**Background**

Our robotics club is entering a contest for robots built from compact discs. We need one dancing robot on legs, with a food jar for a body and a face that turns inside it. It will perform on a tabletop and then stand in our display case. The club has plain machines and hand tools, and members will repair it between shows.

**Goals**

- Dance to music at 120 beats a minute, with a raised leg covering a quarter-turn within one beat.
- Hold a pose with any one foot off the table.
- Turn its face 75° to either side and sense objects 15 to 70 cm away in those directions.
- Show moods by coloured light and point at things with a visible spot. The face should be comic and easy to read from 3 m.
- Dance for 30 minutes on one charge.
- Leave room and strength for one more 20 g sensor on the head.

**Constraints**

- Quantity: one a year.
- Standard discs, 120 mm across and 1.2 mm thick with a 15 mm hole, must carry and move the robot, not merely decorate it.
- Standing height at most 280 mm, for the display case. The legs must stay within a 320 mm square of table in any dance step.
- Mass at most 700 g before the extra sensor.
- Supply 7.2 V nominal, from the rechargeable AAA cells that the club already charges.
- One switch, reachable with the robot fully dressed, cuts all power.
- Cells change and the body comes off without tools. No plug may fit the wrong way round.
- A pointing beam may not exceed laser class 2, 1 mW.
- Indoor use on dry, smooth tables.
- Bought parts and materials should cost no more than 250 euros. There is no budget for tooling.

## Design

**What the feet ask of the hips**

I start with the legs, because they decide mass, current and cost. Two joints per leg would give a richer gait, but each standard hobby servo with its output and horn weighs about 43 g. Four more would add 173 g to a robot that I estimate at 610 g, which breaks the 700 g limit. They would also add 2.8 A at stall and four more purchases. So each leg is one stiff piece on one servo, and a fifth servo turns the head.

A compact disc makes a good foot if its rim is the sole. The leg then rolls, and the contact stays directly under the disc's centre. I put that centre 38 mm ahead of the hip and 27 mm below it, so a hanging leg stands 27 + 60 = 87 mm tall. The longest lever from hip to contact is √(38² + 27²) = 46.6 mm.

With one foot raised, the weight can fall close to the line between two of the others. Each then carries about half: 0.63 kg × 9.81 / 2 = 3.1 N with the extra sensor. The hip needs 3.1 × 0.0466 = 0.144 N m. The servo stalls at 0.3 N m and holds about half of that for long. The 4% left rests on an estimated mass, so a long pose isn't shown to hold: it must be measured, and the lever shortened if the hip gives way. At the full 720 g it would be 0.165 N m, too much for a long pose, so I keep the mass near 610 g. Pushing a foot along the table at a friction of 0.5 brings the peak to about 0.25 N m. A stickier table could stall a hip, so there the steps must lift the feet, not drag them.

Could the disc bolt straight to the horn? Take a sideways push of 1.5 N at the floor. At the hip the plate is about 28 mm wide and 1.2 mm thick, and polycarbonate of that section would bend by 1.5 × 87³ / (3 × 2,300 × 4.0) ≈ 36 mm. A strip of 6061 aluminium, 25.4 by 1.5 mm, bends 0.7 mm under the same push. So the strip is the bone and the disc is the foot. They are joined by 2 mm foam tape and two M3 bolts, with nylon spacers in the tape so that the bolts clamp on something solid. The 2 mm gap also clears the 1.6 mm heads of the horn's M2 screws.

**Four servos and six cells under one disc**

The chassis is a whole disc. The hip servos lie on their sides beneath it, which keeps the jar free for the head and puts the horns outside the rim. The front pair is turned 22°, so the front feet stand 94 mm from the centreline instead of 84. Between the servos runs a channel for two three-cell holders, 38 mm wide and end to end, with room beside them for the leads.

Printed or folded brackets would hold the servos well, but they add mass and work for a single robot. I use foam tape instead, 637 mm² on each servo. Tape creeps when peeled, so two fillets of hot glue back it up on each servo, at its bottom and at its long end, where the leg's load peels. Their creep under the hip's torque has still to be worked out; if it is too much, the servos need brackets after all.

The disc itself is too limp. A load of 3.1 N on each side, 76 mm out, bends it with 236 N mm. Over the 29 mm from the centre to a rear servo that is 236 × 29 / (2,300 × 15) ≈ 0.2 rad, or 11°. A hook-and-loop strap across the undersides of each servo pair, 25 mm below the disc, takes the moment with about 9.5 N of tension. It also peels off to free the cells. A sixth disc, trimmed to 38 mm wide, covers the holders and is held by a third strap.

The splayed front legs cross the plane of the rear ones. The rear stride therefore ends 18° forward of hanging, while the front legs swing 45° back. All four fold up to 125°, and the robot then sits on the upper ends of its strips.

**A face inside a jar**

A stock two-litre PET jar costs little and needs no mould. Upside down, its lid bolts to the chassis and the jar lifts off like a helmet. Two copper pins through rubber grommets hold it, and they pull out by hand.

If the jar turned with the head, the neck would have to swing its weight and its pins. I keep it still and cut a real opening, since infrared rangefinders would see their own reflection in the wall. The beam from the outer edge of the leading lens meets the wall 34° from straight ahead. At 85° of head turn that is 119°, and the 54 mm high window ends at about 121°. Folded vinyl tape covers the cut edge.

The neck servo stands on its head. Its horn is glued and lashed to the base board, so the case turns and its flat bottom carries the head board. The head weighs about 100 g close to the axis, so the neck needs only a few thousandths of a newton metre. I use the same servo as at the hips, so one spare fits everywhere.

The face has two rangefinders for eyes, three RGB lamps for a mouth, a 1 mW laser module between the eyes, and a felt moustache and beard. Bent copper wires hold the outer ears of the eyes, and hot glue takes the inner ears and the laser.

Behind the controller the head board keeps a space of about 30 by 15 mm, 30 mm high, for one more sensor. Space alone would give it nothing to bolt or plug into. So the board has two M3 holes, 10 mm apart and clear of the neck servo so that nuts fit below, and a keyed socket beside them. The eyes take two of the controller's six analogue inputs, and a third is kept free for this socket. The place suits a sensor that hears or feels; one that has to look out needs a bracket of its own.

**Five stalls on 7.2 volts**

Six NiMH cells in series give 7.2 V. With all five servos stalled the robot draws 3.6 A. I estimate the pack at 0.45 Ω, so it falls to 7.2 − 1.6 = 5.6 V. The hips' regulator works down to 5.5 V, which leaves very little, and the logic gets only 4.6 V. Near the end of a charge, at about 1.1 V a cell, the peak would leave 6.6 − 1.6 = 5.0 V, too low for both. So the controller must keep the servos from all pushing at once.

A linear regulator for the hips would shed about 2 W with two of them stalled: 1.5 V × 1.4 A. That is too much for a bare package, so the hips get a 6 A step-down module. Two low-dropout linear regulators serve the neck and the logic. They stand where ears would be, with wing nuts as heat sinks.

The hip and battery leads rise round the edge of the chassis disc's 15 mm hole and leave its middle open for the driver of the neck's horn screw. Two twisted leads loop high in the jar and come down on the neck's axis, so turning the head only twists them. Servos, signal link, supply link and batteries each have their own kind of keyed socket. The eyes' leads share the signal link's plug, which is keyed as well. The extra sensor's socket is of the servos' kind and has their order of pins, so a plug swapped with the neck's still gets 5 V and ground the right way round. Six bare programming pins on the controller would take a plug either way round. A shrouded, keyed header stands in their place. The programming lead must get the plug to match, which isn't in the model yet.

**Making and fitting one robot**

With one robot to build and no tooling money, the plates, strip, tapes and fur are flat pieces, cut out with hand tools. The wires are bent, the two FR4 circuit boards are etched, the small lamp stand is printed, and the jar and lid are opened by hand.

Servos, holders and lid go on the chassis first, then the base board, neck and head. The legs wait until the controller has centred the servos, because each plate covers its horn's screws. The jar comes last. Its neck is narrower than the face's sweep, so it comes down 15 mm forward, toward the face, slants back over 20 mm and drops the last 20 mm straight onto the lid.

**Against the brief**

- Beat: met. A free leg turns 90° in 90/315 = 0.29 s, against 0.5 s.
- One foot raised: to be tested. With a front foot up, the robot must lean away from it by folding the opposite legs. The hips' holding torque is open too.
- Looking and sensing: met, 85° either way and 10 to 80 cm.
- Lights and face: coloured light and spot met, by the lamps and the laser. Reading the face from 3 m is to be tested, as the window's edging hides the lower half of the beard from a level view.
- Running time: to be tested. 800 mAh at an estimated 0.9 A gives 53 minutes.
- Extra 20 g: strength for a long pose still to be measured, as the hip loads above include the 20 g and leave only 4%. Room met, with two M3 holes, a keyed socket and a free controller input. The mount is to be tested with a 20 g weight before release.
- Quantity: met; nothing needs a tool made for it.
- Discs: met. Six carry, cover and walk.
- Height: met, 255 mm with the beads of hot glue that give the front feet grip.
- Table area: met, about 270 by 245 mm at full reach.
- Dry, smooth tables: the feet's grip is to be tested.
- Mass: met by estimate, 610 g; to be weighed.
- Supply: met at 7.2 V. The 0.1 V left with everything stalled is to be tested, and low cells need the controller's limit.
- Switch: met. Its knob stands out at the rear, below the jar's shoulder, and both holders feed everything through it.
- Cells, body and plugs: met with straps, pins and keys, except for the programming lead's plug, which is still to be added.
- Beam: rated 1 mW, exactly at the limit, so to be measured before a show.
- Cost: not costed; the parts list must be priced against the 250 euros before buying. The stock jar, single-servo legs and taped mounts all serve it.

Some weak spots stay open. The servos have no brakes, so the robot sags when switched off, and in the display case it must sit folded or get a prop. Only the program keeps front and rear legs apart, so its limits must be proved before a show. No outer bearing helps the hip shafts, whose side load I have yet to work out. To reach a horn's screws, the plate must be unbolted and peeled from its tape.

design.py (build123d, millimetres) builds the pieces and their assembly, and ends with product, the parts list, where each made piece names the folder of its shop programs. Its other words: bodies: what moves as one, the first standing still; joins: how the copies of a body hold; joints: a tree, each at 0 in the pose drawn; cables: drawn only; order: each copy with the way it comes from, and how far; show: about six seconds of the product at work; yearly: how many are made in a year; spec: the ratings, loads, sizes and flows of such a product; drives: what moves each axis; tools: tool points with their payload; balances: it walks, flies, swims or balances. Part 1 of 2:

FILE: design.py
"""A dancing walker on four legs cut from compact discs, with a turning sensor head inside an upturned jar."""

import math
from collections import namedtuple

from build123d import *


# Sizes count from the middle of the chassis disc's top face: +x is the robot's left, -y its front.
SIDES = (1, -1)
ON_BASE = (Align.CENTER, Align.CENTER, Align.MIN)
HANGING = (Align.CENTER, Align.CENTER, Align.MAX)
CORNERED = (Align.MIN, Align.CENTER, Align.MIN)

# Compact disc (ECMA-130)
DISC_R, DISC_T, DISC_HOLE = 60, 1.2, 15

# Standard hobby servo: shaft on z, bottom on z = 0, long end toward +x
SERVO_L, SERVO_W, SERVO_SHORT_END = 40, 20, 10
SERVO_MIDDLE = SERVO_L / 2 - SERVO_SHORT_END
SERVO_BODY_H, SERVO_DECK_H, SERVO_H = 32, 34.5, 36.5
SERVO_SEAMS = (5, 24.5)
LUG_SPAN, LUG_W, LUG_Z, LUG_T, LUG_HOLE, LUG_HOLES = 54, 18, 26.5, 2.5, 4.4, (48, 10)
CASE_SCREWS, LEAD_Z, LEAD_BUSH = (34, 14), 3, 2
SHAFT_D, SHAFT_DEPTH, SPLINE_D, SPLINE_ROOT, SPLINE_TEETH, SPLINE_TOP = 6, 8, 5.8, 5.3, 24, 40.5
HORN_D, HORN_T, HORN_FACE, HORN_HUB_D, HORN_HUB_H, HORN_HOLE_R = 24, 2, 42.5, 9, 3.5, 8.5
HORN_SCREW, PILOT = (2.6, 8), 0.78

# Hips: the bottom of the left servo on its shaft's axis, and how far the front toes turn out
FRONT_SERVO, REAR_SERVO, SPLAY = (37, -41), (29, 41), 22
TAPE_T, THICK_TAPE_T = 1, 2
# The tape covers what both a front and a rear servo have under the disc: x toward the toe, y along the shaft
SERVO_TAPE = [(-29, 1), (3, 1), (3, 4), (-5, 18), (-23, 28), (-29, 28)]
SERVO_GLUE_L, SERVO_GLUE_W, SERVO_GLUE_H, SERVO_GLUE_FROM = 23, 4, 5, 3
UNDERSIDE = -DISC_T - TAPE_T
HIP_Z = UNDERSIDE - SERVO_W / 2

# Leg: the hip is the origin, +x is toward the toe and +y up the strip
RIM_CENTRE, RIM_FROM, RIM_TO = (38, -27), 112, 312
SCROLL = [(85, -59), (86.5, -46), (81, -34), (69, -27), (57, -28.5), (50, -36), (50.5, -44), (56, -47.5), (63, -46), (69.5, -45.5),
          (74.5, -50.5), (74.5, -57.5), (68, -63), (58, -64.5), (44, -61.5), (30, -53.5), (18, -40.5), (11.5, -23), (11.5, -4), (16, 12),
          (24, 20.5), (32.5, 21), (38, 15.5), (36.5, 8), (32.5, 2), (33.5, -5), (40.5, -8), (47.5, -4.5), (50.5, 3.5), (49.5, 14), (43.5, 24), (31, 31)]
STRIP_W, STRIP_T, STRIP_TOP, STRIP_BOTTOM, STRIP_CORNER, STRIP_INSET, STRIP_BORE = 25.4, 1.5, 21, -73, 1.5, 2, 6
M2, M2_HOLE, M2_HEAD, M2_HEAD_H, STRIP_SCREW_L = 2, 2.2, 4, 1.6, 8
STRIP_SCREWS = [(0, s * HORN_HOLE_R) for s in SIDES]
LEG_BOLTS = [(0, -42), (0, -57)]
LEG_TAPE, LEG_TAPE_Y, LEG_TAPE_HOLE = (18, 46), -41, 6
STRIP_FACE = HORN_FACE + STRIP_T
PLATE_BACK = STRIP_FACE + THICK_TAPE_T
GRIP_R, GRIP_FROM = 1.5, 205
LOCK_W, LOCK_H = 11, 4.4

# M3 fasteners
M3, M3_HOLE, M3_HEAD, M3_HEAD_H, NUT_AF, NUT_H = 3, 3.4, 5.6, 2.4, 5.5, 2.4
EAR_BOLT, SHORT_BOLT, LONG_BOLT = 6, 8, 16
LOCK_NUT, SMALL_LOCK_NUT = (M3, NUT_AF, NUT_H, 4), (M2, 4, 1.6, 2.2)  # with nylon insert: thread, across flats, hexagon, height
WING_SPAN, WING_H, WING_T, WING_HUB_D, WING_HUB_H = 15, 7.8, 1.2, 6, 3.9

# Cells, their holders and the straps below the chassis
CELL_D, CELL_L, CELL_CAP_D, CELL_CAP_H = 10.3, 44.3, 3.7, 1.2
HOLDER_W, HOLDER_L, HOLDER_H, HOLDER_WALL, CELL_PITCH, CELL_Z, CONTACT_H, BAY_D = 38, 53, 13, 1.5, 11.8, 6.5, 0.7, 10.6  # IEC R03 bays
HOLDER_Y = DISC_R - HOLDER_L / 2
HOLDER_TAPE = (30, 44)
STRAP_T, TENSION_STRAP, TENSION_Y, TENSION_PAD_X = 2, (118, 20), 26, 46
BATTERY_STRAP_W, STRAP_BEND_R, STRAP_FOLD_R, STRAP_FOLD_Z, PULL_TAB_Z = 25, 4, 2, -5, -40
PAD, COVER_PAD_Y = (BATTERY_STRAP_W, 12, 2), (-48, 48)
SERVO_UNDERSIDE, COVER_Z = UNDERSIDE - SERVO_W, UNDERSIDE - HOLDER_H - DISC_T
STRAP_Z, STRAP_END_Y, STRAP_END_Z = COVER_Z - PAD[2], DISC_R + PAD[2], UNDERSIDE - 0.5

# The jar's own lid, for a 110 mm wide-mouth neck
LID_R, LID_H, LID_WALL, LID_FLOOR, LID_RIM_H, LID_RIBS, RIB_W, RIB_H = 56.8, 18, 1.5, 1.6, 2.5, 32, 1.2, 0.5
LID_GLUE_W, LID_GLUE_H = 3, 3.5
GATE_W, GATE_FRONT = 59, -19  # opening in lid and neck for the base board
LID_BOLTS = [(s * x, y) for x, y in ((26, -41), (36, -1)) for s in SIDES]
WIRE_D, WIRE_BEND_R, WIRE_CHAMFER = 2, 3, 0.3
PIN_Z, PIN_REACH, PIN_HANDLE, PIN_POINT = 9, 12, 13, 0.7
PIN_SLOT = (6, 2.6)  # longer than the jar can turn with its gate astride the base board
GROMMET_D, GROMMET_H, GROMMET_NECK, GROMMET_GROOVE, GROMMET_SQUEEZE = 6.5, 1.2, 4.5, 1.6, 0.3
PIN_ELBOW_R = LID_R + GROMMET_H + WIRE_BEND_R

# A stock PET food jar, upside down
JAR_R, JAR_TOP, JAR_WALL, JAR_CORNER, BUMPER_R, BUMPER_Z = 71.5, 154, 0.7, 11, 72, 135
NECK_R, NECK_WALL, NECK_TOP, NECK_BEND, SHOULDER_Z, SHOULDER_BEND = 53.8, 1.4, 27, 3, 32.5, 10.5
ROOF = [(52, 0), (44, 3), (21, 4.5), (16, 7), (0, 7)]  # radius and depth of the standing ring, the dish and its sunk middle
BEAD_Z, BEAD_H, BEAD_W = 21.5, 1.6, 3
THREAD_Z, THREAD_PITCH, THREAD_H, THREAD_W, THREAD_START = 13.5, 4.2, 0.9, 2.2, 108
WINDOW_Z, WINDOW_H, WINDOW_SWEEP = 76.5, 54, 99
EDGING_W, EDGING_T = 9, 0.3

BOARD_T, PITCH, PIN_D, PIN_DRILL, PIN_TAIL = 1.6, 2.54, 0.64, 1, 3
THREE_PINS = [(0, k * PITCH) for k in (-1, 0, 1)]
Connector = namedtuple("Connector", "ways pitch drill width thick depth wall plug_end")
SERVO_PLUG = Connector(3, PITCH, 1.1, 10.1, 5.1, 11.8, 1.2, 18)  # Molex SL
PROGRAM_PLUG = SERVO_PLUG._replace(ways=6, width=17.7)
SIGNAL_PLUG = Connector(3, 2, 0.8, 7.9, 4.5, 6, 0.6, 8)  # JST PH
SUPPLY_PLUG = Connector(3, 2.5, 1, 9.9, 5.8, 7, 0.8, 9.8)  # JST XH
BATTERY_PLUG = Connector(2, 3, 1, 9.6, 4.4, 8.9, 0.6, 16)  # Molex Micro-Fit 3.0, side entry
EYE_PLUG = Connector(3, 2, 0.8, 8, 4.8, 7.6, 0.6, 9.5)  # JST PH, side entry
SHROUD_FLOOR, SHROUD_PLAY, KEY_W, PEG_D, PEG_AT = 2, 0.1, 2, 3, (4.3, 0)
CONTACT_GRIP = 0.04  # by which a plug's contacts are tighter than their pins
SPACER_D, SPACER_H = 5.5, 8
BASE_BOARD_W, BASE_BOARD_FRONT, BASE_BOARD_REAR = 56, -16, 68
BOARD_BOLTS = [(s * 23.5, y) for y in (-8, 46) for s in SIDES]
BASE_TOP = SPACER_H + BOARD_T
LASHING_D, LASHING_HALF = 0.5, HORN_HOLE_R * math.cos(math.radians(45))
LASHING_HOLES = [(a * LASHING_HALF, b * LASHING_HALF) for a in SIDES for b in SIDES]
# Parts on a board stand at (x, y, turn)
HIP_HEADERS = {"front left": (21, 19, 0), "front right": (-21, 19, 180), "rear left": (21, 31, 0), "rear right": (-21, 31, 180)}
BASE_SIGNAL, BASE_SUPPLY = (12, 41, 90), (0, 43, 90)
BATTERY_SOCKETS = [(-21, 58, 90), (-10, 58, 90)]
POWER_SWITCH, HIP_REGULATOR = (14, 63, 90), (0, 25, -90)
SWITCH_PINS = [(0, k * 4.7) for k in (-1, 0, 1)]
SWITCH_TERMINAL, SWITCH_DRILL = (0.76, 1.27), 1.85  # C&K 1000 series
TAB_W, TAB_T, TAB_L, TAB_HOLE, TAB_HOLE_Z, PACK_T, PACK_H, LEG_OFFSET = 10, 1.3, 15.5, 3.6, 12.8, 4.5, 9, 2.7  # TO-220
TO220_PINS = THREE_PINS[::-1]  # pins 1, 2 and 3: left to right as seen on the marked face, which looks toward -x
MODULE_W, MODULE_H, MODULE_BASE = 12.2, 3.75, 1  # the hips' regulator

# Head: it turns about z and looks toward -y
NECK_SERVO_BOTTOM = BASE_TOP + HORN_FACE
HEAD_BOARD_Z = NECK_SERVO_BOTTOM + THICK_TAPE_T
HEAD_TOP = HEAD_BOARD_Z + BOARD_T
HEAD_BOARD_W, HEAD_BOARD_FRONT, HEAD_BOARD_REAR = 72, -39, 13
HEAD_TAPE, HEAD_TAPE_Y = (18, 9), (-24.5, 4.5)
EYE_AT, EYE_DROOP, EYE_TURN = (23, -30, 78), 5, 7
EYE_L, EYE_H, EYE_BACK, EYE_DEPTH, EYE_HOOD_H, EYE_LENSES, EYE_LENS_D = 29.5, 13, 6.3, 13.5, 9.4, 20, 6.4
EAR_PITCH, EAR_D, EAR_T, EAR_HOLE, EYE_PINS_Z = 37, 7.5, 1.5, 3.2, 7.5
EYE_WIRE_X, EYE_WIRE_RISE, EYE_WIRE_HOOK, EYE_WIRE_DRILL = 32, 7, 7, 2.2
LASER_Z, LASER_TIP, LASER_D, LASER_L, LASER_TAIL, LASER_PITCH = 71, -52, 8, 20, 9, 2
NOSE_R, NOSE_Z, NOSE_FRONT, NOSE_DEPTH = 7.5, 78, -38, 10
MOUTH_X, MOUTH_Z, MOUTH_Y = (-7, 0, 7), 60, -41
LAMP_D, LAMP_H, LAMP_FLANGE, LAMP_LEAD, LAMP_DRILL = 5, 8.6, 5.8, 0.5, 0.8
LAMP_PINS = [((k - 1.5) * PITCH / 2, 6.5 - 2 * (k % 2)) for k in range(4)]
MOUSTACHE_T, BEARD_T = 6, 5
MOUSTACHE = [(0, 77.5), (6.5, 75), (10, 70.5), (18, 69.5), (28, 68.5), (35, 68.5), (40, 70), (38.5, 62), (31, 55.5), (22, 53.5), (14.5, 56), (10.5, 62), (6, 64), (0, 64)]
BEARD = [(0, 56.5), (8, 56.5), (13, 53), (15.5, 48), (13, 43), (7, 40.5), (0, 39.5)]
EAR_REGULATORS, EAR_LEGS = [(32, -12, 0), (-32, -12, 180)], 11.5
CONTROLLER, CONTROLLER_PINS, CONTROLLER_ROWS, SOCKET_H, CHIP_H = (0, -10, 0), 14, 7.62, 4, 4.2
DIP_PINS = [(s * (k - (CONTROLLER_PINS - 1) / 2) * PITCH, -s * CONTROLLER_ROWS / 2) for s in SIDES for k in range(CONTROLLER_PINS)]
HEAD_SIGNAL, HEAD_SUPPLY, NECK_HEADER = (30, 8.5, 90), (19, 0.5, 90), (18, 8.5, 90)
SENSOR_HEADER, SENSOR_HOLES = (-29, -1.5, 90), [(-17, -0.5), (-17, 9.5)]  # for one more sensor
PROGRAM_HEADER = (-10, 3, 90)  # on the controller's backpack
HEARTBEAT, STAND_D, STAND_BORE, STAND_H = (-29, 6, 0), 6.5, 4, 17
TWO_PINS = [(0, s * PITCH / 2) for s in (-1, 1)]
EYE_PADS, LASER_PADS = [(23, -21.5, -90), (-23, -21.5, 90)], (-13, -20, 0)

LIFT = {"front left": 31, "front right": 49, "rear left": -13, "rear right": 53}
HEAD_TURN = -60
ON_FLOOR = ("front right", "rear left", "rear right")
# From its full stride to folded up beside the jar, where a front toe stands in the window and the robot rests on its strips' upper ends.
# The splayed front legs cross the rear legs' plane, so the controller ends a rear leg's stride where it passes the front leg in every position
FRONT_TRAVEL, REAR_TRAVEL, NECK_TRAVEL = (-45, 125), (-18, 125), (-90, 90)
UP = Vector(0, 0, 1)


def on_board(part, z=0):
    return Pos(part[0], part[1], z) * Rot(0, 0, part[2])


def pins_of(part, pins):
    """Where a part's pins come through its board."""
    return [tuple((on_board(part) * Pos(*pin)).position)[:2] for pin in pins]


def contacts(kind):
    return [(0, (k - (kind.ways - 1) / 2) * kind.pitch) for k in range(kind.ways)]


def eye_place(side):
    return Pos(side * EYE_AT[0], *EYE_AT[1:]) * Rot(0, 0, side * EYE_TURN) * Rot(0, side * EYE_DROOP, 0)


def eye_wire_corners(side):
    """Up from the board, slanting out behind the outer ear, and forward through it."""
    outward, back = Vector(side, 0, 0).rotate(Axis.Z, side * EYE_TURN), Vector(0, 1, 0).rotate(Axis.Z, side * EYE_TURN)
    top = (eye_place(side) * Pos(side * EAR_PITCH / 2, WIRE_BEND_R, (EAR_HOLE - WIRE_D) / 2)).position
    foot = top - outward * (abs(top.X) - EYE_WIRE_X)
    return [Vector(foot.X, foot.Y, HEAD_TOP - PIN_TAIL), Vector(foot.X, foot.Y, HEAD_TOP + EYE_WIRE_RISE), top, top - back * (WIRE_BEND_R + EYE_WIRE_HOOK)]


PIN_CORNERS = [Vector(-PIN_REACH, 0, 0), Vector(0, 0, 0), Vector(0, PIN_HANDLE, 0)]
LASER_PLACE = Pos(0, LASER_TIP, LASER_Z) * Rot(-90, 0, 0)


# ---- Chassis and legs

def make_chassis_disc():
    with BuildPart() as disc:
        with BuildSketch():
            Circle(DISC_R)
            Circle(DISC_HOLE / 2, mode=Mode.SUBTRACT)
            with Locations(*LID_BOLTS, *BOARD_BOLTS):
                Circle(M3_HOLE / 2, mode=Mode.SUBTRACT)
        extrude(amount=DISC_T)
    return disc.part


def make_battery_cover():
    """The sixth disc, trimmed to lie on the holders between the servos."""
    with BuildPart() as cover:
        with BuildSketch() as outline:
            Circle(DISC_R)
            Rectangle(HOLDER_W, 2 * DISC_R + 1, mode=Mode.INTERSECT)
            fillet(outline.vertices(), 3)
            Circle(DISC_HOLE / 2, mode=Mode.SUBTRACT)
        extrude(amount=DISC_T)
    return cover.part


def make_leg_plate():
    """The disc's rim is the foot; a scroll ends in a ball at the knee and at the toe."""
    with BuildPart() as plate:
        with BuildSketch():
            with BuildLine():
                rim = CenterArc(RIM_CENTRE, DISC_R, RIM_FROM, RIM_TO - RIM_FROM)
                Spline(rim @ 1, *SCROLL, rim @ 0, tangents=(rim % 1, rim % 0), tangent_scalars=(1, 1))
            make_face()
            with Locations(*LEG_BOLTS):
                Circle(M3_HOLE / 2, mode=Mode.SUBTRACT)
        extrude(amount=DISC_T)
    return plate.part


def make_leg_strip():
    """One inch aluminium strip; its lower end follows the rim, so that the robot walks on the plate alone."""
    with BuildPart() as strip:
        with BuildSketch() as outline:
            with Locations((0, STRIP_BOTTOM)):
                Rectangle(STRIP_W, RIM_CENTRE[1] - STRIP_BOTTOM, align=(Align.CENTER, Align.MIN))
            with Locations(RIM_CENTRE):
                Circle(DISC_R - STRIP_INSET, mode=Mode.INTERSECT)
            with Locations((0, RIM_CENTRE[1])):
                Rectangle(STRIP_W, STRIP_TOP - RIM_CENTRE[1], align=(Align.CENTER, Align.MIN))
            fillet(outline.vertices(), STRIP_CORNER)
            Circle(STRIP_BORE / 2, mode=Mode.SUBTRACT)
            with Locations(*STRIP_SCREWS):
                Circle(M2_HOLE / 2, mode=Mode.SUBTRACT)
            with Locations(*LEG_BOLTS):
                Circle(M3_HOLE / 2, mode=Mode.SUBTRACT)
        extrude(amount=STRIP_T)
    return strip.part


def make_leg_tape():
    with BuildPart() as tape:
        with BuildSketch():
            with Locations((0, LEG_TAPE_Y)):
                RectangleRounded(*LEG_TAPE, 1)
            with Locations(*LEG_BOLTS):
                Circle(LEG_TAPE_HOLE / 2, mode=Mode.SUBTRACT)
        extrude(amount=THICK_TAPE_T)
    return tape.part


def patch(length, width, thickness):
    with BuildPart() as pad:
        with BuildSketch():
            RectangleRounded(length, width, 1)
        extrude(amount=thickness)
    return pad.part


def make_servo_tape():
    with BuildPart() as tape:
        with BuildSketch() as outline:
            Polygon(*SERVO_TAPE, align=None)
            fillet(outline.vertices(), 1)
        extrude(amount=TAPE_T)
    return tape.part


def make_holder_tape():
    return patch(*HOLDER_TAPE, TAPE_T)


def make_head_tape():
    return patch(*HEAD_TAPE, THICK_TAPE_T)


def make_tension_strap():
    """Loop tape across a pair of servos, which keeps the chassis disc from flexing. It peels from its pads to free the cells."""
    return patch(*TENSION_STRAP, STRAP_T)


def make_strap_pad():
    """Self-adhesive hook tape, from which the straps peel."""
    return patch(*PAD)


def make_battery_strap():
    """Taut from the front holder's end, under the cover, to the rear holder's end. Beyond that its spare length folds over and hangs as a tab to pull on."""
    end, low = STRAP_END_Y + STRAP_T / 2, STRAP_Z - STRAP_T / 2
    with BuildPart() as strap:
        with BuildSketch(Plane.YZ):
            with BuildLine():
                FilletPolyline((-end, STRAP_END_Z), (-end, low), (end, low), (end, STRAP_FOLD_Z), radius=STRAP_BEND_R + STRAP_T / 2)
                fold = JernArc((end, STRAP_FOLD_Z), (0, 1), STRAP_FOLD_R + STRAP_T / 2, -180)
                Line(fold @ 1, ((fold @ 1).X, PULL_TAB_Z))
            trace(line_width=STRAP_T)
        extrude(amount=BATTERY_STRAP_W / 2, both=True)
    return strap.part


def make_foot_grip():
    """A bead of hot glue along a front plate's rim."""
    with BuildPart() as grip:
        with BuildSketch(Plane(Vector(*RIM_CENTRE, DISC_T / 2), Vector(1, 0).rotate(Axis.Z, GRIP_FROM), Vector(0, -1).rotate(Axis.Z, GRIP_FROM))):
            with Locations((DISC_R, 0)):
                Circle(GRIP_R)
                Rectangle(2 * GRIP_R, DISC_T, align=(Align.MAX, Align.CENTER), mode=Mode.SUBTRACT)
        revolve(axis=Axis(RIM_CENTRE, UP), revolution_arc=RIM_TO - GRIP_FROM)
    return grip.part


def make_servo_glue():
    """A fillet of hot glue between a hip servo and the chassis: one at its bottom and one at its long end, the edges that the leg's load would peel."""
    with BuildPart() as glue:
        with BuildSketch(Plane.YZ):
            Polygon((0, 0), (0, -SERVO_GLUE_H), (SERVO_GLUE_W, 0), align=None)
        extrude(amount=SERVO_GLUE_L / 2, both=True)
    return glue.part


def make_bolt_lock():
    """Hot glue over both nuts of a leg."""
    apart = LEG_BOLTS[0][1] - LEG_BOLTS[1][1]
    with BuildPart() as lock:
        with BuildSketch():
            SlotCenterToCenter(apart, LOCK_W, rotation=90)
        extrude(amount=LOCK_H)
        fillet(lock.edges().group_by(Axis.Z)[-1], LOCK_H * 0.75)
        with BuildSketch():
            with GridLocations(0, apart, 1, 2):
                RegularPolygon(NUT_AF / 2, 6, major_radius=False)
        extrude(amount=NUT_H, mode=Mode.SUBTRACT)
        with GridLocations(0, apart, 1, 2):
            Cylinder(M3 / 2, LOCK_H - 0.5, align=ON_BASE, mode=Mode.SUBTRACT)
    return lock.part


# ---- Helmet

def make_lid():
    """Ribbed lid, drilled and cut out round the base board. The jar slides in and is pinned, so the lid's thread is pared away"""
    with BuildPart() as lid:
        Cylinder(LID_R, LID_H, align=ON_BASE)
        with Locations((0, 0, LID_H)):
            Cylinder(LID_R + RIB_H, LID_RIM_H, align=HANGING)
        chamfer(lid.edges().filter_by(GeomType.CIRCLE).group_by(Axis.Z)[1].sort_by(SortBy.RADIUS)[-1], RIB_H * 0.9)
        with PolarLocations(LID_R, LID_RIBS, start_angle=180 / LID_RIBS):
            Box(2 * RIB_H - 0.1, RIB_W, LID_H - LID_RIM_H / 2, align=ON_BASE)
        with Locations((0, 0, LID_FLOOR)):
            Cylinder(LID_R - LID_WALL, LID_H, align=ON_BASE, mode=Mode.SUBTRACT)
        chamfer(lid.edges().filter_by(GeomType.CIRCLE).group_by(Axis.Z)[-1].sort_by(SortBy.RADIUS)[0], 0.6)
        with BuildSketch():
            with Locations((0, GATE_FRONT)):
                RectangleRounded(GATE_W, 2 * LID_R, 4, align=(Align.CENTER, Align.MIN))
            with Locations(*LID_BOLTS):
                Circle(M3_HOLE / 2)
        extrude(amount=LID_H, mode=Mode.SUBTRACT)
        for side in SIDES:
            with Locations(Plane((side * LID_R, 0, PIN_Z), z_dir=(side, 0, 0))):
                Cylinder(GROMMET_NECK / 2, 3 * LID_WALL, mode=Mode.SUBTRACT)
                Cylinder(GROMMET_D / 2 + 0.2, 2 * RIB_H, align=ON_BASE, mode=Mode.SUBTRACT)
    return lid.part


def make_lid_glue():
    """A bead of hot glue on the chassis, round the lid's foot. It only beds the lid, which its four bolts hold."""
    lid = make_lid()
    with BuildPart() as glue:
        with BuildSketch(Plane.XZ):
            with Locations((LID_R, 0)):
                Ellipse(LID_GLUE_W, LID_GLUE_H)
                Rectangle(LID_GLUE_H, LID_GLUE_H, align=(Align.MIN, Align.MIN), mode=Mode.INTERSECT)
        revolve(axis=Axis.Z)
        Box(GATE_W, DISC_R, LID_H, align=(Align.CENTER, Align.MIN, Align.MIN), mode=Mode.SUBTRACT)
        add(lid, mode=Mode.SUBTRACT)
    return glue.part


def window(grow):
    """The room that the window takes from the jar's wall, larger all round by grow."""
    height = WINDOW_H + 2 * grow
    with BuildPart() as cutter:
        start = Vector(0, -1, 0).rotate(Axis.Z, -WINDOW_SWEEP)
        with BuildSketch(Plane((0, 0, WINDOW_Z), start, start.cross(UP))):
            with Locations((JAR_R, 0)):
                Rectangle(JAR_R / 2, height)
        revolve(axis=Axis.Z, revolution_arc=2 * WINDOW_SWEEP)
        for side in SIDES:
            way = Vector(0, -1, 0).rotate(Axis.Z, side * WINDOW_SWEEP)
            with BuildSketch(Plane(way * JAR_R * 0.75 + UP * WINDOW_Z, UP.cross(way) * side, way)):
                Circle(height / 2)
                split(bisect_by=Plane.YZ)
            extrude(amount=JAR_R / 2)
    return cutter.part


def jar_section(inset=0, neck_inset=0):
    """Half of the jar's solid section: neck, shoulder, label panel, bumper and the dished base that is now the roof."""
    top = JAR_TOP - inset
    roof = [(radius, top - depth) for radius, depth in ROOF]
    neck, shoulder, corner = (NECK_R - neck_inset, NECK_TOP + inset * 0.75), (JAR_R - inset, SHOULDER_Z + inset * 0.75), (BUMPER_R - inset, top)
    with BuildSketch() as section:
        Polygon((0, LID_FLOOR), (neck[0], LID_FLOOR), neck, shoulder, (JAR_R - inset, BUMPER_Z), (BUMPER_R - inset, BUMPER_Z + 2), corner, *roof, align=None)
        for point, radius in [(neck, NECK_BEND + inset), (shoulder, SHOULDER_BEND - inset), (corner, JAR_CORNER - inset), *((point, 8) for point in roof[:-1])]:
            fillet(section.vertices().sort_by_distance(point)[0], radius)
    return section.sketch


def make_jar():
    """The window, the gate and the pins' slots are cut into it with a rotary tool."""
    helix = Helix(THREAD_PITCH, THREAD_PITCH * 0.9, NECK_R, center=(0, 0, THREAD_Z)).rotate(Axis.Z, THREAD_START)
    with BuildPart() as jar:
        with BuildSketch(Plane.XZ):
            add(jar_section())
            with Locations((NECK_R, BEAD_Z)):
                RectangleRounded(2 * BEAD_H, BEAD_W, BEAD_W * 0.4)
            add(jar_section(JAR_WALL, NECK_WALL), mode=Mode.SUBTRACT)
        revolve(axis=Axis.Z)
        # What is left of the neck's thread, on either side of the gate
        outward = Vector(1, 0, 0).rotate(Axis.Z, THREAD_START)
        with BuildSketch(Plane(helix @ 0, outward, outward.cross(UP))):
            Polygon((-0.3, -THREAD_W / 2), (THREAD_H, -THREAD_W / 6), (THREAD_H, THREAD_W / 6), (-0.3, THREAD_W / 2), align=None)
        sweep(path=helix, is_frenet=True)
        add(window(0), mode=Mode.SUBTRACT)
        Box(GATE_W, JAR_R, LID_H + 1, align=(Align.CENTER, Align.MIN, Align.MIN), mode=Mode.SUBTRACT)
        with BuildSketch(Plane.YZ):
            with Locations((0, PIN_Z)):
                SlotOverall(*PIN_SLOT)
        extrude(amount=JAR_R, both=True, mode=Mode.SUBTRACT)
    return jar.part


def make_edging():
    """Yellow vinyl tape, folded over the window's cut edge."""
    def sleeve(extra):
        with BuildPart() as tube:
            with BuildSketch(Plane.XY.offset(WINDOW_Z)):
                Circle(JAR_R + extra)
                Circle(JAR_R - JAR_WALL - extra, mode=Mode.SUBTRACT)
            extrude(amount=WINDOW_H, both=True)
        return tube.part

    wall, cut_edge, tape = sleeve(0), window(0), sleeve(EDGING_T)
    with BuildPart() as edging:
        add(tape)
        add(window(EDGING_W), mode=Mode.INTERSECT)
        add(window(-EDGING_T), mode=Mode.SUBTRACT)
        add(wall - cut_edge, mode=Mode.SUBTRACT)
    return edging.part


def bent_wire(corners, point=WIRE_CHAMFER):
    """Stripped 12 gauge copper wire, chamfered at both ends."""
    with BuildPart() as wire:
        with BuildLine() as path:
            for start, middle, end in rounded_path(corners, WIRE_BEND_R):
                ThreePointArc(start, middle, end) if middle else Line(start, end)
        with BuildSketch(Plane(corners[0], z_dir=corners[1] - corners[0])):
            Circle(WIRE_D / 2)
        sweep(path=path.wire())
        chamfer(wire.faces().filter_by(GeomType.PLANE).edges(), point)
    return wire.part


def rounded_path(corners, radius):
    """Straights (start, None, end) and bends (start, middle, end) along a row of corners."""
    here, parts = corners[0], []
    for before, corner, after in zip(corners, corners[1:], corners[2:]):
        way_in, way_out = (corner - before).normalized(), (after - corner).normalized()
        half = math.radians(way_in.get_angle(way_out)) / 2
        start, end = corner - way_in * radius * math.tan(half), corner + way_out * radius * math.tan(half)
        middle = corner + (way_out - way_in).normalized() * radius * (1 / math.cos(half) - 1)
        parts += [(here, None, start), (start, middle, end)]
        here = end
    return [*parts, (here, None, corners[-1])]


def make_helmet_pin():
    return bent_wire(PIN_CORNERS, PIN_POINT)


def make_grommet():
    with BuildPart() as grommet:
        Cylinder(GROMMET_D / 2, GROMMET_H, align=ON_BASE)
        fillet(grommet.edges().sort_by(Axis.Z)[-1], GROMMET_H / 2)
        Cylinder((GROMMET_NECK + GROMMET_SQUEEZE) / 2, GROMMET_GROOVE / 2, align=HANGING)
        mirror(about=Plane.XY.offset(-GROMMET_GROOVE / 2))
        Hole((WIRE_D - GROMMET_SQUEEZE) / 2)
    return grommet.part


# ---- Boards

def bare_board(width, front, rear, holes):
    with BuildPart() as board:
        with BuildSketch():
            with Locations((0, front)):
                Rectangle(width, rear - front, align=(Align.CENTER, Align.MIN))
            for diameter, spots in holes:
                with Locations(*spots):
                    Circle(diameter / 2, mode=Mode.SUBTRACT)
        extrude(amount=BOARD_T)
    return board.part


def eye_wire_feet():
    return [tuple(eye_wire_corners(side)[0])[:2] for side in SIDES]


def socket_holes(*sockets):
    return [(kind.drill, pins_of(part, contacts(kind))) for kind, part in sockets]


def battery_pegs():
    return [pins_of(part, [PEG_AT])[0] for part in BATTERY_SOCKETS]


def make_base_board():
    sockets = socket_holes(*((SERVO_PLUG, part) for part in HIP_HEADERS.values()), *((BATTERY_PLUG, part) for part in BATTERY_SOCKETS),
                           (SIGNAL_PLUG, BASE_SIGNAL), (SUPPLY_PLUG, BASE_SUPPLY))
    return bare_board(BASE_BOARD_W, BASE_BOARD_FRONT, BASE_BOARD_REAR,
                      [(M3_HOLE, BOARD_BOLTS), (STRIP_BORE, [(0, 0)]), (PIN_DRILL, LASHING_HOLES), (PEG_D, battery_pegs()),
                       (SWITCH_DRILL, pins_of(POWER_SWITCH, SWITCH_PINS)), *sockets])


def make_head_board():
    sockets = socket_holes((SERVO_PLUG, NECK_HEADER), (SERVO_PLUG, SENSOR_HEADER), (SIGNAL_PLUG, HEAD_SIGNAL), (SUPPLY_PLUG, HEAD_SUPPLY))
    fine = [*pins_of(CONTROLLER, DIP_PINS), *pins_of(HEARTBEAT, TWO_PINS), *(pin for x in MOUTH_X for pin in pins_of((x, MOUTH_Y, 0), LAMP_PINS))]
    coarse = [*(pin for part in (*EYE_PADS, *EAR_REGULATORS) for pin in pins_of(part, THREE_PINS)), *pins_of(LASER_PADS, TWO_PINS)]
    return bare_board(HEAD_BOARD_W, HEAD_BOARD_FRONT, HEAD_BOARD_REAR, [(EYE_WIRE_DRILL, eye_wire_feet()), (M3_HOLE, SENSOR_HOLES), (PIN_DRILL, coarse), (LAMP_DRILL, fine), *sockets])


# ---- Face

def make_left_eye_wire():
    return bent_wire(eye_wire_corners(1))


def make_right_eye_wire():
    return bent_wire(eye_wire_corners(-1))


def fur(half_outline, thickness, holes=()):
    with BuildPart() as piece:
        with BuildSketch():
            with BuildLine():
                Spline(*half_outline, *[(-x, y) for x, y in half_outline[-2:0:-1]], periodic=True)
            make_face()
            for diameter, spot in holes:
                with Locations(spot):
                    Circle(diameter / 2, mode=Mode.SUBTRACT)
        extrude(amount=thickness)
    return piece.part


def make_moustache():
    return fur(MOUSTACHE, MOUSTACHE_T, [(LASER_D, (0, LASER_Z))])


def make_beard():
    return fur(BEARD, BEARD_T)


def make_lamp_stand():
    with BuildPart() as stand:
        Cylinder(STAND_D / 2, STAND_H, align=ON_BASE)
        Hole(STAND_BORE / 2)
        chamfer(stand.edges().filter_by(GeomType.CIRCLE).group_by(Axis.Z)[-1].sort_by(SortBy.RADIUS)[0], 0.3)
    return stand.part


def make_nose_glue():
    """Hot glue that rises from the board, beds the laser and takes both inner ears."""
    held = [LASER_PLACE * make_laser(), *(eye_place(side) * make_rangefinder() for side in SIDES)]
    with BuildPart() as glue:
        with Locations((0, NOSE_FRONT + NOSE_DEPTH / 2, NOSE_Z)):
            Cylinder(NOSE_R, NOSE_DEPTH, rotation=(90, 0, 0))
        fillet(glue.edges().filter_by(GeomType.CIRCLE), NOSE_DEPTH / 3)
        with Locations((0, NOSE_FRONT + NOSE_DEPTH - 1, HEAD_TOP)):
            Cone(LASER_D / 2 + 1, LASER_D / 2 - 0.5, NOSE_Z - HEAD_TOP - 2, align=ON_BASE)
        add(held, mode=Mode.SUBTRACT)
    return glue.part


# ---- Bought units

def make_servo():
    """Case of three mouldings, with its lugs, lead bush and four screws."""
    with BuildPart() as case:
        with BuildSketch():
            with Locations((SERVO_MIDDLE, 0)):
                RectangleRounded(SERVO_L, SERVO_W, 1.5)
        extrude(amount=SERVO_BODY_H)
        with BuildSketch(Plane.XY.offset(SERVO_BODY_H)):
            with Locations((SERVO_MIDDLE - 3, 0)):
                RectangleRounded(SERVO_L - 7, SERVO_W - 1, 4)
        extrude(amount=SERVO_DECK_H - SERVO_BODY_H, taper=15)
        with Locations((0, 0, SERVO_DECK_H)):
            Cone(7, 6.5, SERVO_H - SERVO_DECK_H, align=ON_BASE)
        with BuildSketch(Plane.XY.offset(LUG_Z)):
            with Locations((SERVO_MIDDLE, 0)):
                RectangleRounded(LUG_SPAN, LUG_W, 2)
                with GridLocations(*LUG_HOLES, 2, 2):
                    Circle(LUG_HOLE / 2, mode=Mode.SUBTRACT)
                with GridLocations(LUG_SPAN, LUG_HOLES[1], 2, 2):
                    Rectangle(3, 2.4, mode=Mode.SUBTRACT)
        extrude(amount=LUG_T)
        with BuildSketch(Plane.XZ):
            with Locations((SERVO_MIDDLE, LUG_Z + LUG_T)):
                Trapezoid(LUG_SPAN - 2, 2, 20, align=(Align.CENTER, Align.MIN))
        extrude(amount=0.8, both=True)
        for z in SERVO_SEAMS:
            with BuildSketch(Plane.XY.offset(z)):
                with Locations((SERVO_MIDDLE, 0)):
                    Rectangle(SERVO_L + 1, SERVO_W + 1)
                    RectangleRounded(SERVO_L - 0.5, SERVO_W - 0.5, 1.3, mode=Mode.SUBTRACT)
            extrude(amount=0.3, mode=Mode.SUBTRACT)
        with Locations((-SERVO_SHORT_END, 0, LEAD_Z)):
            Box(2 * LEAD_BUSH, 6, 3)
        with Locations((SERVO_MIDDLE, 0)):
            with GridLocations(*CASE_SCREWS, 2, 2):
                Cylinder(2.1, 1.5, align=ON_BASE, mode=Mode.SUBTRACT)
                Cone(1.3, 1.8, 1.5, align=ON_BASE)
                Box(1.8, 0.4, 0.7, align=ON_BASE, mode=Mode.SUBTRACT)
                Box(0.4, 1.8, 0.7, align=ON_BASE, mode=Mode.SUBTRACT)
        with Locations((0, 0, SERVO_H)):
            Cylinder(SHAFT_D / 2 + 0.03, SHAFT_DEPTH, align=HANGING, mode=Mode.SUBTRACT)
    return case.part


def spline_section():
    """24-tooth servo spline."""
    with BuildSketch() as teeth:
        Polygon(*[Vector((SPLINE_ROOT if k % 2 else SPLINE_D) / 2, 0).rotate(Axis.Z, k * 180 / SPLINE_TEETH) for k in range(2 * SPLINE_TEETH)], align=None)
    return teeth.sketch


def make_servo_output():
    with BuildPart() as shaft:
        with Locations((0, 0, SERVO_H)):
            Cylinder(SHAFT_D / 2, SHAFT_DEPTH, align=HANGING)
        with BuildSketch(Plane.XY.offset(SERVO_H)):
            add(spline_section())
        extrude(amount=SPLINE_TOP - SERVO_H)
        with Locations((0, 0, SPLINE_TOP)):
            Hole(PILOT * HORN_SCREW[0] / 2, HORN_SCREW[1])
    return shaft.part


def make_horn():
    """Round horn; its four outer holes are opened to take M2."""
    with BuildPart() as horn:
        with Locations((0, 0, SPLINE_TOP)):
            Cylinder(HORN_D / 2, HORN_T, align=ON_BASE)
            Cylinder(HORN_HUB_D / 2, HORN_HUB_H, align=HANGING)
        with BuildSketch(Plane.XY.offset(SPLINE_TOP)):
            add(spline_section())
        extrude(amount=-HORN_HUB_H, mode=Mode.SUBTRACT)
        with BuildSketch(Plane.XY.offset(SPLINE_TOP)):
            Circle(HORN_SCREW[0] / 2 + 0.1)
            with PolarLocations(HORN_HOLE_R, 4):
                Circle(M2_HOLE / 2)
            with Locations(*LASHING_HOLES):
                Circle(PIN_DRILL / 2)
        extrude(amount=HORN_T, mode=Mode.SUBTRACT)
    return horn.part


def pan_screw(diameter, length, head, height, point=0.0):
    with BuildPart() as screw:
        Cylinder(head / 2, height, align=ON_BASE)
        fillet(screw.edges().sort_by(Axis.Z)[-1], height / 2)
        with Locations((0, 0, height)):
            Box(head / 2, head / 9, height / 2, align=HANGING, mode=Mode.SUBTRACT)
            Box(head / 9, head / 2, height / 2, align=HANGING, mode=Mode.SUBTRACT)
        Cylinder(diameter / 2, length - point, align=HANGING)
        if point:
            with Locations((0, 0, -length)):
                Cone(diameter / 10, diameter / 2, point, align=ON_BASE)
    return screw.part


def make_ear_bolt():
    return pan_screw(M3, EAR_BOLT, M3_HEAD, M3_HEAD_H)


def make_short_bolt():
    return pan_screw(M3, SHORT_BOLT, M3_HEAD, M3_HEAD_H)


def make_long_bolt():
    return pan_screw(M3, LONG_BOLT, M3_HEAD, M3_HEAD_H)


def make_horn_screw():
    return pan_screw(*HORN_SCREW, 4.9, 2.16, 2.08)


def make_strip_screw():
    return pan_screw(M2, STRIP_SCREW_L, M2_HEAD, M2_HEAD_H)


def hexagon_nut(thread, across, hexagon, height=0):
    """With a height, it has the crown of a nylon insert."""
    with BuildPart() as nut:
        with BuildSketch():
            RegularPolygon(across / 2, 6, major_radius=False)
        extrude(amount=hexagon)
        if height:
            with Locations((0, 0, hexagon)):
                Cone(across * 0.475, across * 0.4, height - hexagon, align=ON_BASE)
        Hole(thread / 2)
    return nut.part


def make_nut():
    return hexagon_nut(M3, NUT_AF, NUT_H)


def make_lock_nut():
    return hexagon_nut(*LOCK_NUT)


def make_strip_nut():
    return hexagon_nut(*SMALL_LOCK_NUT)


def make_wing_nut():
    with BuildPart() as nut:
        Cone(WING_HUB_D / 2, WING_HUB_D * 0.4, WING_HUB_H, align=ON_BASE)
        with BuildSketch(Plane.XZ):
            Polygon((2, 1.4), (2.8, 1.4), (5.7, 3.6), (WING_SPAN / 2, 6.9), (6.5, WING_H), (4.5, WING_H), (2, WING_HUB_H), align=None)
            mirror(about=Plane.YZ)
        extrude(amount=WING_T / 2, both=True)
        Hole(M3 / 2)
    return nut.part


def nylon_spacer(height):
    with BuildPart() as spacer:
        Cylinder(SPACER_D / 2, height, align=ON_BASE)
        Hole(M3 / 2 + 0.1)
    return spacer.part


def make_spacer():
    return nylon_spacer(SPACER_H)


def make_leg_spacer():
    """It lies in the leg tape's hole, so that the bolt clamps through solid material"""
    return nylon_spacer(THICK_TAPE_T)


def make_lashing():
    """A turn of fine wire through two holes of the neck horn and the base board."""
    height = BOARD_T + HORN_T + LASHING_D
    with BuildPart() as lashing:
        with BuildSketch(Plane.XZ, mode=Mode.PRIVATE) as loop:
            RectangleRounded(2 * LASHING_HALF, height, LASHING_D * 0.8)
        with BuildSketch(Plane.XY):
            with Locations((LASHING_HALF, 0)):
                Circle(LASHING_D / 2)
        sweep(path=loop.sketch.wire())
    return lashing.part


def make_cell():
    with BuildPart() as cell:
        Cylinder(CELL_D / 2, CELL_L - CELL_CAP_H, align=ON_BASE)
        chamfer(cell.edges().filter_by(GeomType.CIRCLE), 0.4)
        Cylinder(CELL_CAP_D / 2, CELL_L, align=ON_BASE)
    return cell.part


BAY_L = HOLDER_L - 2 * HOLDER_WALL
# Each bay's frame stands on its spring's end wall, with z toward the plus contact
BAYS = [Pos(k * CELL_PITCH, 0, CELL_Z) * Rot(90 if k else -90, 0, 0) * Pos(0, 0, -BAY_L / 2) for k in (-1, 0, 1)]
SPRING_L = BAY_L - CELL_L - CONTACT_H


def make_cell_holder():
    """Three AAA bays, each with a conical spring and a stud."""
    with BuildPart() as holder:
        with BuildSketch():
            RectangleRounded(HOLDER_W, HOLDER_L, 1)
        extrude(amount=HOLDER_H)
        with Locations((0, 0, CELL_Z)):
            with GridLocations(CELL_PITCH, 0, 3, 1):
                Cylinder(BAY_D / 2, BAY_L, rotation=(90, 0, 0), mode=Mode.SUBTRACT)
                Box(BAY_D, BAY_L, HOLDER_H, align=ON_BASE, mode=Mode.SUBTRACT)
        with Locations(*BAYS):
            Cone(3.5, 2, SPRING_L, align=ON_BASE)
            with Locations((0, 0, BAY_L)):
                Cylinder(2, CONTACT_H, align=HANGING)
    return holder.part


def make_rangefinder():
    """Infrared rangefinder that looks toward -y, its socket's tab on top."""
    with BuildPart() as eye:
        Box(EYE_L, EYE_BACK, EYE_H, align=(Align.CENTER, Align.MAX, Align.CENTER))
        Box(EYE_L, EYE_DEPTH, EYE_HOOD_H, align=(Align.CENTER, Align.MAX, Align.CENTER))
        with BuildSketch(Plane.XZ):
            SlotCenterToCenter(EAR_PITCH, EAR_D)
            with GridLocations(EAR_PITCH, 0, 2, 1):
                Circle(EAR_HOLE / 2, mode=Mode.SUBTRACT)
            Rectangle(10, EYE_PINS_Z + EYE_PLUG.depth - 1, align=(Align.CENTER, Align.MIN))
            with Locations(*[(y, EYE_PINS_Z) for _, y in contacts(EYE_PLUG)]):
                Circle(LAMP_DRILL / 2, mode=Mode.SUBTRACT)
        extrude(amount=EAR_T)
        face = Plane.XZ.offset(EYE_DEPTH)
        with BuildSketch(face):
            with Locations((-EYE_LENSES / 2, 0)):
                Circle(EYE_LENS_D / 2 + 0.4)
            with Locations((EYE_LENSES / 4 + 1, 0)):
                Rectangle(EYE_L / 2 + 0.5, EYE_HOOD_H - 1.8)
            with Locations((-4, 0.5)):
                Circle(1.2)
        extrude(amount=-2, mode=Mode.SUBTRACT)
        with Locations(face.offset(-EYE_LENS_D * 0.6)):
            with GridLocations(EYE_LENSES, 0, 2, 1):
                Sphere(EYE_LENS_D * 0.55)
    return eye.part


def make_laser():
    """A pointer's module: brass barrel from z = 0, and its small board behind."""
    with BuildPart() as laser:
        Cylinder(LASER_D / 2, LASER_L, align=ON_BASE)
        chamfer(laser.edges().sort_by(Axis.Z)[0], 0.4)
        Cone(1.8, 1, 2, align=ON_BASE, mode=Mode.SUBTRACT)
        with Locations((0, 0, LASER_L)):
            Box(LASER_D - 2, 1.6, LASER_TAIL, align=ON_BASE)
    return laser.part


def lens():
    """5 mm lamp, its flange on z = 0."""
    with BuildPart() as dome:
        Cylinder(LAMP_D / 2, LAMP_H, align=ON_BASE)
        fillet(dome.edges().sort_by(Axis.Z)[-1], LAMP_D / 2 - 0.1)
        Cylinder(LAMP_FLANGE / 2, 1, align=ON_BASE)
    return dome.part


def make_mouth_lamp():
    """It looks toward -y, and its four leads are bent down into the board at z = 0."""
    height, dome = MOUTH_Z - HEAD_TOP, lens()
    with BuildPart() as lamp:
        with Locations(Plane.XZ * Pos(0, height)):
            add(dome)
        for x, y in LAMP_PINS:
            with Locations((x, 0, height)):
                Box(LAMP_LEAD, y + LAMP_LEAD / 2, LAMP_LEAD, align=(Align.CENTER, Align.MIN, Align.CENTER))
            with Locations((x, y, height)):
                Box(LAMP_LEAD, LAMP_LEAD, height + PIN_TAIL, align=HANGING)
    return lamp.part


def make_heartbeat_lamp():
    dome = lens()
    with BuildPart() as lamp:
        add(dome)
        with Locations(*TWO_PINS):
            Box(LAMP_LEAD, LAMP_LEAD, STAND_H + PIN_TAIL, align=HANGING)
    return lamp.part


def make_ear_regulator():
    """TO-220 on its full legs, the tab's back toward +x."""
    with BuildPart() as regulator:
        with Locations((LEG_OFFSET, 0, EAR_LEGS)):
            Box(PACK_T, TAB_W, PACK_H, align=(Align.MAX, Align.CENTER, Align.MIN))
            Box(TAB_T, TAB_W, TAB_L, align=(Align.MAX, Align.CENTER, Align.MIN))
        with Locations((0, 0, EAR_LEGS + TAB_HOLE_Z)):
            Cylinder(TAB_HOLE / 2, TAB_W, rotation=(0, 90, 0), mode=Mode.SUBTRACT)
        with Locations(*[(x, y, EAR_LEGS) for x, y in TO220_PINS]):
            Box(LAMP_LEAD, PIN_D, EAR_LEGS + PIN_TAIL, align=HANGING)
    return regulator.part


def make_hip_regulator():
    """A step-down module in a metal can, with its pads underneath: without a heat sink, a linear regulator overheats under four servos."""
    with BuildPart() as regulator:
        Box(MODULE_W, MODULE_W, MODULE_BASE, align=ON_BASE)
        Box(MODULE_W - 0.5, MODULE_W - 0.5, MODULE_H, align=ON_BASE)
        fillet(regulator.edges().group_by(Axis.Z)[-1], 0.4)
    return regulator.part


def make_controller_socket():
    with BuildPart() as socket:
        Box(CONTROLLER_PINS * PITCH, CONTROLLER_ROWS + PITCH, SOCKET_H, align=ON_BASE)
        with Locations(*DIP_PINS):
            Cylinder(LAMP_LEAD / 2, PIN_TAIL, align=HANGING)
            with Locations((0, 0, SOCKET_H)):
                Box(LAMP_LEAD - CONTACT_GRIP, LAMP_LEAD - CONTACT_GRIP, PIN_TAIL, align=HANGING, mode=Mode.SUBTRACT)
    return socket.part


def make_controller():
    with BuildPart() as chip:
        Box(CONTROLLER_PINS * PITCH - 1, CONTROLLER_ROWS - LAMP_LEAD / 2, CHIP_H, align=ON_BASE)
        with Locations(*[(x, y, -PIN_TAIL) for x, y in DIP_PINS]):
            Box(LAMP_LEAD, LAMP_LEAD, PIN_TAIL + CHIP_H, align=ON_BASE)
    return chip.part


def make_backpack():
    """The controller's own board: resonator, lamp, reset button and the programming header's holes."""
    with BuildPart() as backpack:
        Box(38, 12, BOARD_T, align=ON_BASE)
        with Locations(*pins_of(PROGRAM_HEADER, contacts(PROGRAM_PLUG))):
            Cylinder(PROGRAM_PLUG.drill / 2, BOARD_T, align=ON_BASE, mode=Mode.SUBTRACT)
        with Locations((0, 0, BOARD_T)):
            with Locations((3, 0)):
                Box(7, 3, 5.5, align=ON_BASE)
            with Locations((10, 0)):
                Cylinder(2, 6, align=ON_BASE)
            with Locations((16, 0)):
                Box(3.5, 6, 4, align=ON_BASE)
    return backpack.part


def plug_section(kind, play=0.0):
    """A plug's body and, on one side, its key."""
    with BuildSketch() as section:
        Rectangle(kind.thick - 2 * kind.wall + play, kind.width - 2 * kind.wall + play)
        Rectangle(kind.thick / 2 + play, KEY_W + play, align=(Align.MAX, Align.CENTER))
    return section.sketch


def top_plug(kind):
    """As it stands in its socket."""
    with BuildPart() as plug:
        with BuildSketch(Plane.XY.offset(SHROUD_FLOOR)):
            add(plug_section(kind))
        extrude(amount=kind.plug_end - SHROUD_FLOOR)
        chamfer(plug.edges().group_by(Axis.Z)[0], 0.3)
        with Locations(*contacts(kind)):
            Box(LAMP_LEAD - CONTACT_GRIP, LAMP_LEAD - CONTACT_GRIP, kind.depth, align=ON_BASE, mode=Mode.SUBTRACT)
    return plug.part


def top_socket(kind, tail=PIN_TAIL):
    """The key runs in a slot of the shroud, so the plug goes in one way round only."""
    with BuildPart() as socket:
        Box(kind.thick, kind.width, kind.depth, align=ON_BASE)
        with BuildSketch(Plane.XY.offset(SHROUD_FLOOR)):
            add(plug_section(kind, SHROUD_PLAY))
        extrude(amount=kind.depth, mode=Mode.SUBTRACT)
        with Locations(*[(x, y, -tail) for x, y in contacts(kind)]):
            Box(LAMP_LEAD, LAMP_LEAD, tail + kind.depth - 0.5, align=ON_BASE)
    return socket.part


def make_servo_header():
    return top_socket(SERVO_PLUG)


def make_program_header():
    """Its pins are cut flush with the backpack's underside, as the chip lies right below."""
    return top_socket(PROGRAM_PLUG, BOARD_T)


def make_servo_plug():
    return top_plug(SERVO_PLUG)


def make_signal_socket():
    return top_socket(SIGNAL_PLUG)


def make_signal_plug():
    return top_plug(SIGNAL_PLUG)


def make_supply_socket():
    return top_socket(SUPPLY_PLUG)


def make_supply_plug():
    return top_plug(SUPPLY_PLUG)


def side_plug(kind, narrower=0.0):
    """Keyed by a rib, as it sits in its socket."""
    with BuildPart() as plug:
        with Locations((SHROUD_FLOOR, 0, kind.wall)):
            Box(kind.plug_end - SHROUD_FLOOR, kind.width - 2 * kind.wall - narrower, kind.thick - 2 * kind.wall, align=CORNERED)
            Box(kind.plug_end - SHROUD_FLOOR, KEY_W, kind.thick - kind.wall, align=CORNERED)
        with Locations((kind.depth, 0, 0.2)):
            Box(1, kind.width, kind.thick - 0.2, align=CORNERED)
    return plug.part


def side_socket(kind, pegs=()):
    """Its mouth is toward +x."""
    plug = side_plug(kind, CONTACT_GRIP)
    with BuildPart() as socket:
        with Locations((-kind.wall, 0)):
            Box(kind.depth + kind.wall, kind.width, kind.thick, align=CORNERED)
        add(plug, mode=Mode.SUBTRACT)
        with Locations(*contacts(kind)):
            Cylinder(LAMP_LEAD / 2, PIN_TAIL, align=HANGING)
        for peg in pegs:
            with Locations(peg):
                Cylinder((PEG_D - SHROUD_PLAY) / 2, PIN_TAIL, align=HANGING)
    return socket.part


def make_battery_socket():
    return side_socket(BATTERY_PLUG, [PEG_AT])

def make_battery_plug():
    return side_plug(BATTERY_PLUG)


def make_eye_socket():
    return side_socket(EYE_PLUG)


def make_eye_plug():
    return side_plug(EYE_PLUG)


def make_power_switch():
    """Slide switch with its knob toward +x."""
    with BuildPart() as switch:
        with Locations((-2, 0)):
            Box(7, 12.8, 6.6, align=CORNERED)
        with Locations((5, 1.5, 1.8)):
            Box(5, 3.8, 3, align=CORNERED)
        with Locations(*SWITCH_PINS):
            Box(*SWITCH_TERMINAL, PIN_TAIL, align=HANGING)
    return switch.part


# ---- Where things stand

class Hip:
    """One hip's frames on the chassis."""

    def __init__(self, name):
        self.name, self.front, self.side = name, name.startswith("front"), 1 if name.endswith("left") else -1
        x, y = FRONT_SERVO if self.front else REAR_SERVO
        turn = self.side * SPLAY * self.front
        self.root = Vector(self.side * x, y, HIP_Z)
        self.out = Vector(self.side, 0, 0).rotate(Axis.Z, turn)
        self.toe = Vector(0, -1 if self.front else 1, 0).rotate(Axis.Z, turn)
        self.axis = self.toe.cross(UP)
        self.lifted = self.toe.rotate(Axis((0, 0, 0), self.axis), LIFT[name])
        self.case = Plane(self.root, -self.toe, self.out).location
        self.travel = FRONT_TRAVEL if self.front else REAR_TRAVEL

    def point(self, spot, height):
        return self.root + self.lifted * spot[0] + self.axis.cross(self.lifted) * spot[1] + self.out * height

    def upright(self, spot, height, way=1):
        """For a screw or nut on the leg: z points outward, or inward."""
        return Plane(self.point(spot, height), self.lifted, self.out * way).location

    def flat(self, height, thickness):
        """For a flat leg piece, which is turned over on two of the legs."""
        return Plane(self.point((0, 0), height + thickness * (self.axis.dot(self.out) < 0)), self.lifted, self.axis).location

    def seat(self):
        """For the servo's tape, which is turned over on two of the hips."""
        normal = self.toe.cross(self.out)
        return Plane(self.root + UP * (SERVO_W / 2 + TAPE_T * (normal.Z < 0)), self.toe, normal).location

    def glued(self, long_end):
        """For a fillet of glue, along the servo's bottom or its long end, from the corner between them."""
        along, face = (self.out, self.toe) if long_end else (self.toe, self.out)
        corner = self.root - self.toe * (SERVO_L - SERVO_SHORT_END) + UP * (SERVO_W / 2 + TAPE_T)
        return Plane(corner + along * (SERVO_GLUE_FROM + SERVO_GLUE_L / 2), UP.cross(face), UP).location

    def foot(self, up):
        """The lowest point of the rim."""
        along = up.dot(self.out)
        rim = self.point(RIM_CENTRE, PLATE_BACK + DISC_T / 2) - (up - self.out * along).normalized() * DISC_R
        return rim - (up * GRIP_R if self.front else self.out * math.copysign(DISC_T / 2, along))


HIPS = {name: Hip(name) for name in LIFT}


def stance():
    """The chassis, as it leans on three feet."""
    up = UP
    for _ in range(8):
        a, b, c = (HIPS[name].foot(up) for name in ON_FLOOR)
        up = (b - a).cross(c - a).normalized()
    return Plane(up * a.dot(up), Vector(1, 0, 0) - up * up.X, up).location.inverse()


BODY = stance()
HEAD = BODY * Rot(0, 0, HEAD_TURN)
NECK_CASE = Plane((0, 0, NECK_SERVO_BOTTOM), (0, -1, 0), (0, 0, -1)).location
HOLDERS = [Pos(0, s * HOLDER_Y, UNDERSIDE) * Rot(0, 180, 0) for s in (-1, 1)]
FACE = Pos(0, HEAD_BOARD_FRONT, 0) * Rot(90, 0, 0)
EYE_SOCKET = Plane((0, -EAR_T, EYE_PINS_Z), UP, (0, -1, 0)).location
TAB_HOLE_PLACE = Pos(LEG_OFFSET, 0, EAR_LEGS + TAB_HOLE_Z) * Rot(0, 90, 0)
OVER = Rot(180, 0, 0)


def at(frame, *point):
    return list((frame * Pos(*point)).position)


def way(frame, *direction):
    return list(Vector(at(frame, *direction)) - frame.position)


# ---- Wiring
# 7.2 V, 0.9 A running and 3.6 A with all five servos stalled: two holders of three AAA cells in series, by their 22 gauge leads and the battery plugs, through a fuse and the power switch.
# The cells are NiMH, as alkaline ones sag too far: the pack has 0.45 ohm with its contacts and fuse, and still gives 5.6 V at that peak.
# The hip regulator works from 5.5 V; the ear regulators need 1 V, which leaves the logic 4.6 V at that peak.
# 5 V legs, 2.8 A stalled: the 6 A hip regulator and its 470 uF on the base board feed the four hip servos through their leads.
# Each servo holds its own bridge and potentiometer, and has no brake.
# The signal link carries three hip signals down from the controller; the supply link carries the fourth, and 7.2 V and ground up to the head, 0.95 A at most.
# 5 V neck, 0.2 A running and 0.7 A stalled: the left ear regulator feeds the neck servo through its lead.
# 5 V logic, 0.25 A: the right ear regulator feeds the controller, the lamps, both rangefinders (eye leads, to analogue inputs) and the laser (laser lead, by a PNP transistor and 150 ohm).
# The second head header, for one more sensor, has ground, this 5 V and a free analogue input, in a servo's order; the sensor's current comes on top.
# The ear regulators' tabs and wing nuts shed 0.5 W for the logic, and 1.2 W while the neck is stalled.
PACK_VOLTS, SERVO_VOLTS, STALL_AMPS, LOGIC_AMPS = 7.2, 5, 0.7, 0.25
STRAND_D, BATTERY_STRAND_D, LEAD_BEND_R, TWIST_LAY, TWIST_Z = 1.1, 1.3, 5.2, 18, (107, 119)
# Strands from the first pin to the last; black is minus and red plus, except on the signal link
SERVO_COLOURS, LINK_COLOURS, EYE_COLOURS, PAIR_COLOURS = ("black", "red", "yellow"), ("black", "red", "white"), ("blue", "black", "red"), ("red", "black")
GAP_Z, UNDER_BOARD_Z, HUB_LOOP_Z, HUB_LOOP_R = -11, 2.5, 36, 4.1
CHANNEL_X = HOLDER_W / 2 + 2.2
# The leads rise round the rim of the disc's hole, and leave its middle to the driver for the neck's screw
HIP_RISER, BATTERY_RISER_X, BATTERY_LEAD_Z = (3.6, 3.9), 4.8, (-6, 4.7)


def stations(corners, radius, step):
    """Places and directions along a rounded path."""
    out = []
    for start, middle, end in rounded_path([Vector(c) for c in corners], radius):
        if (end - start).length > 0.5:
            edge = Edge.make_three_point_arc(start, middle, end) if middle else Edge.make_line(start, end)
            count = max(round(edge.length / step), 1)
            out += [(edge @ (k / count), edge % (k / count)) for k in range(count)]
    return [(Vector(corners[0]), out[0][1]), *out[1:], (Vector(corners[-1]), edge % 1)]
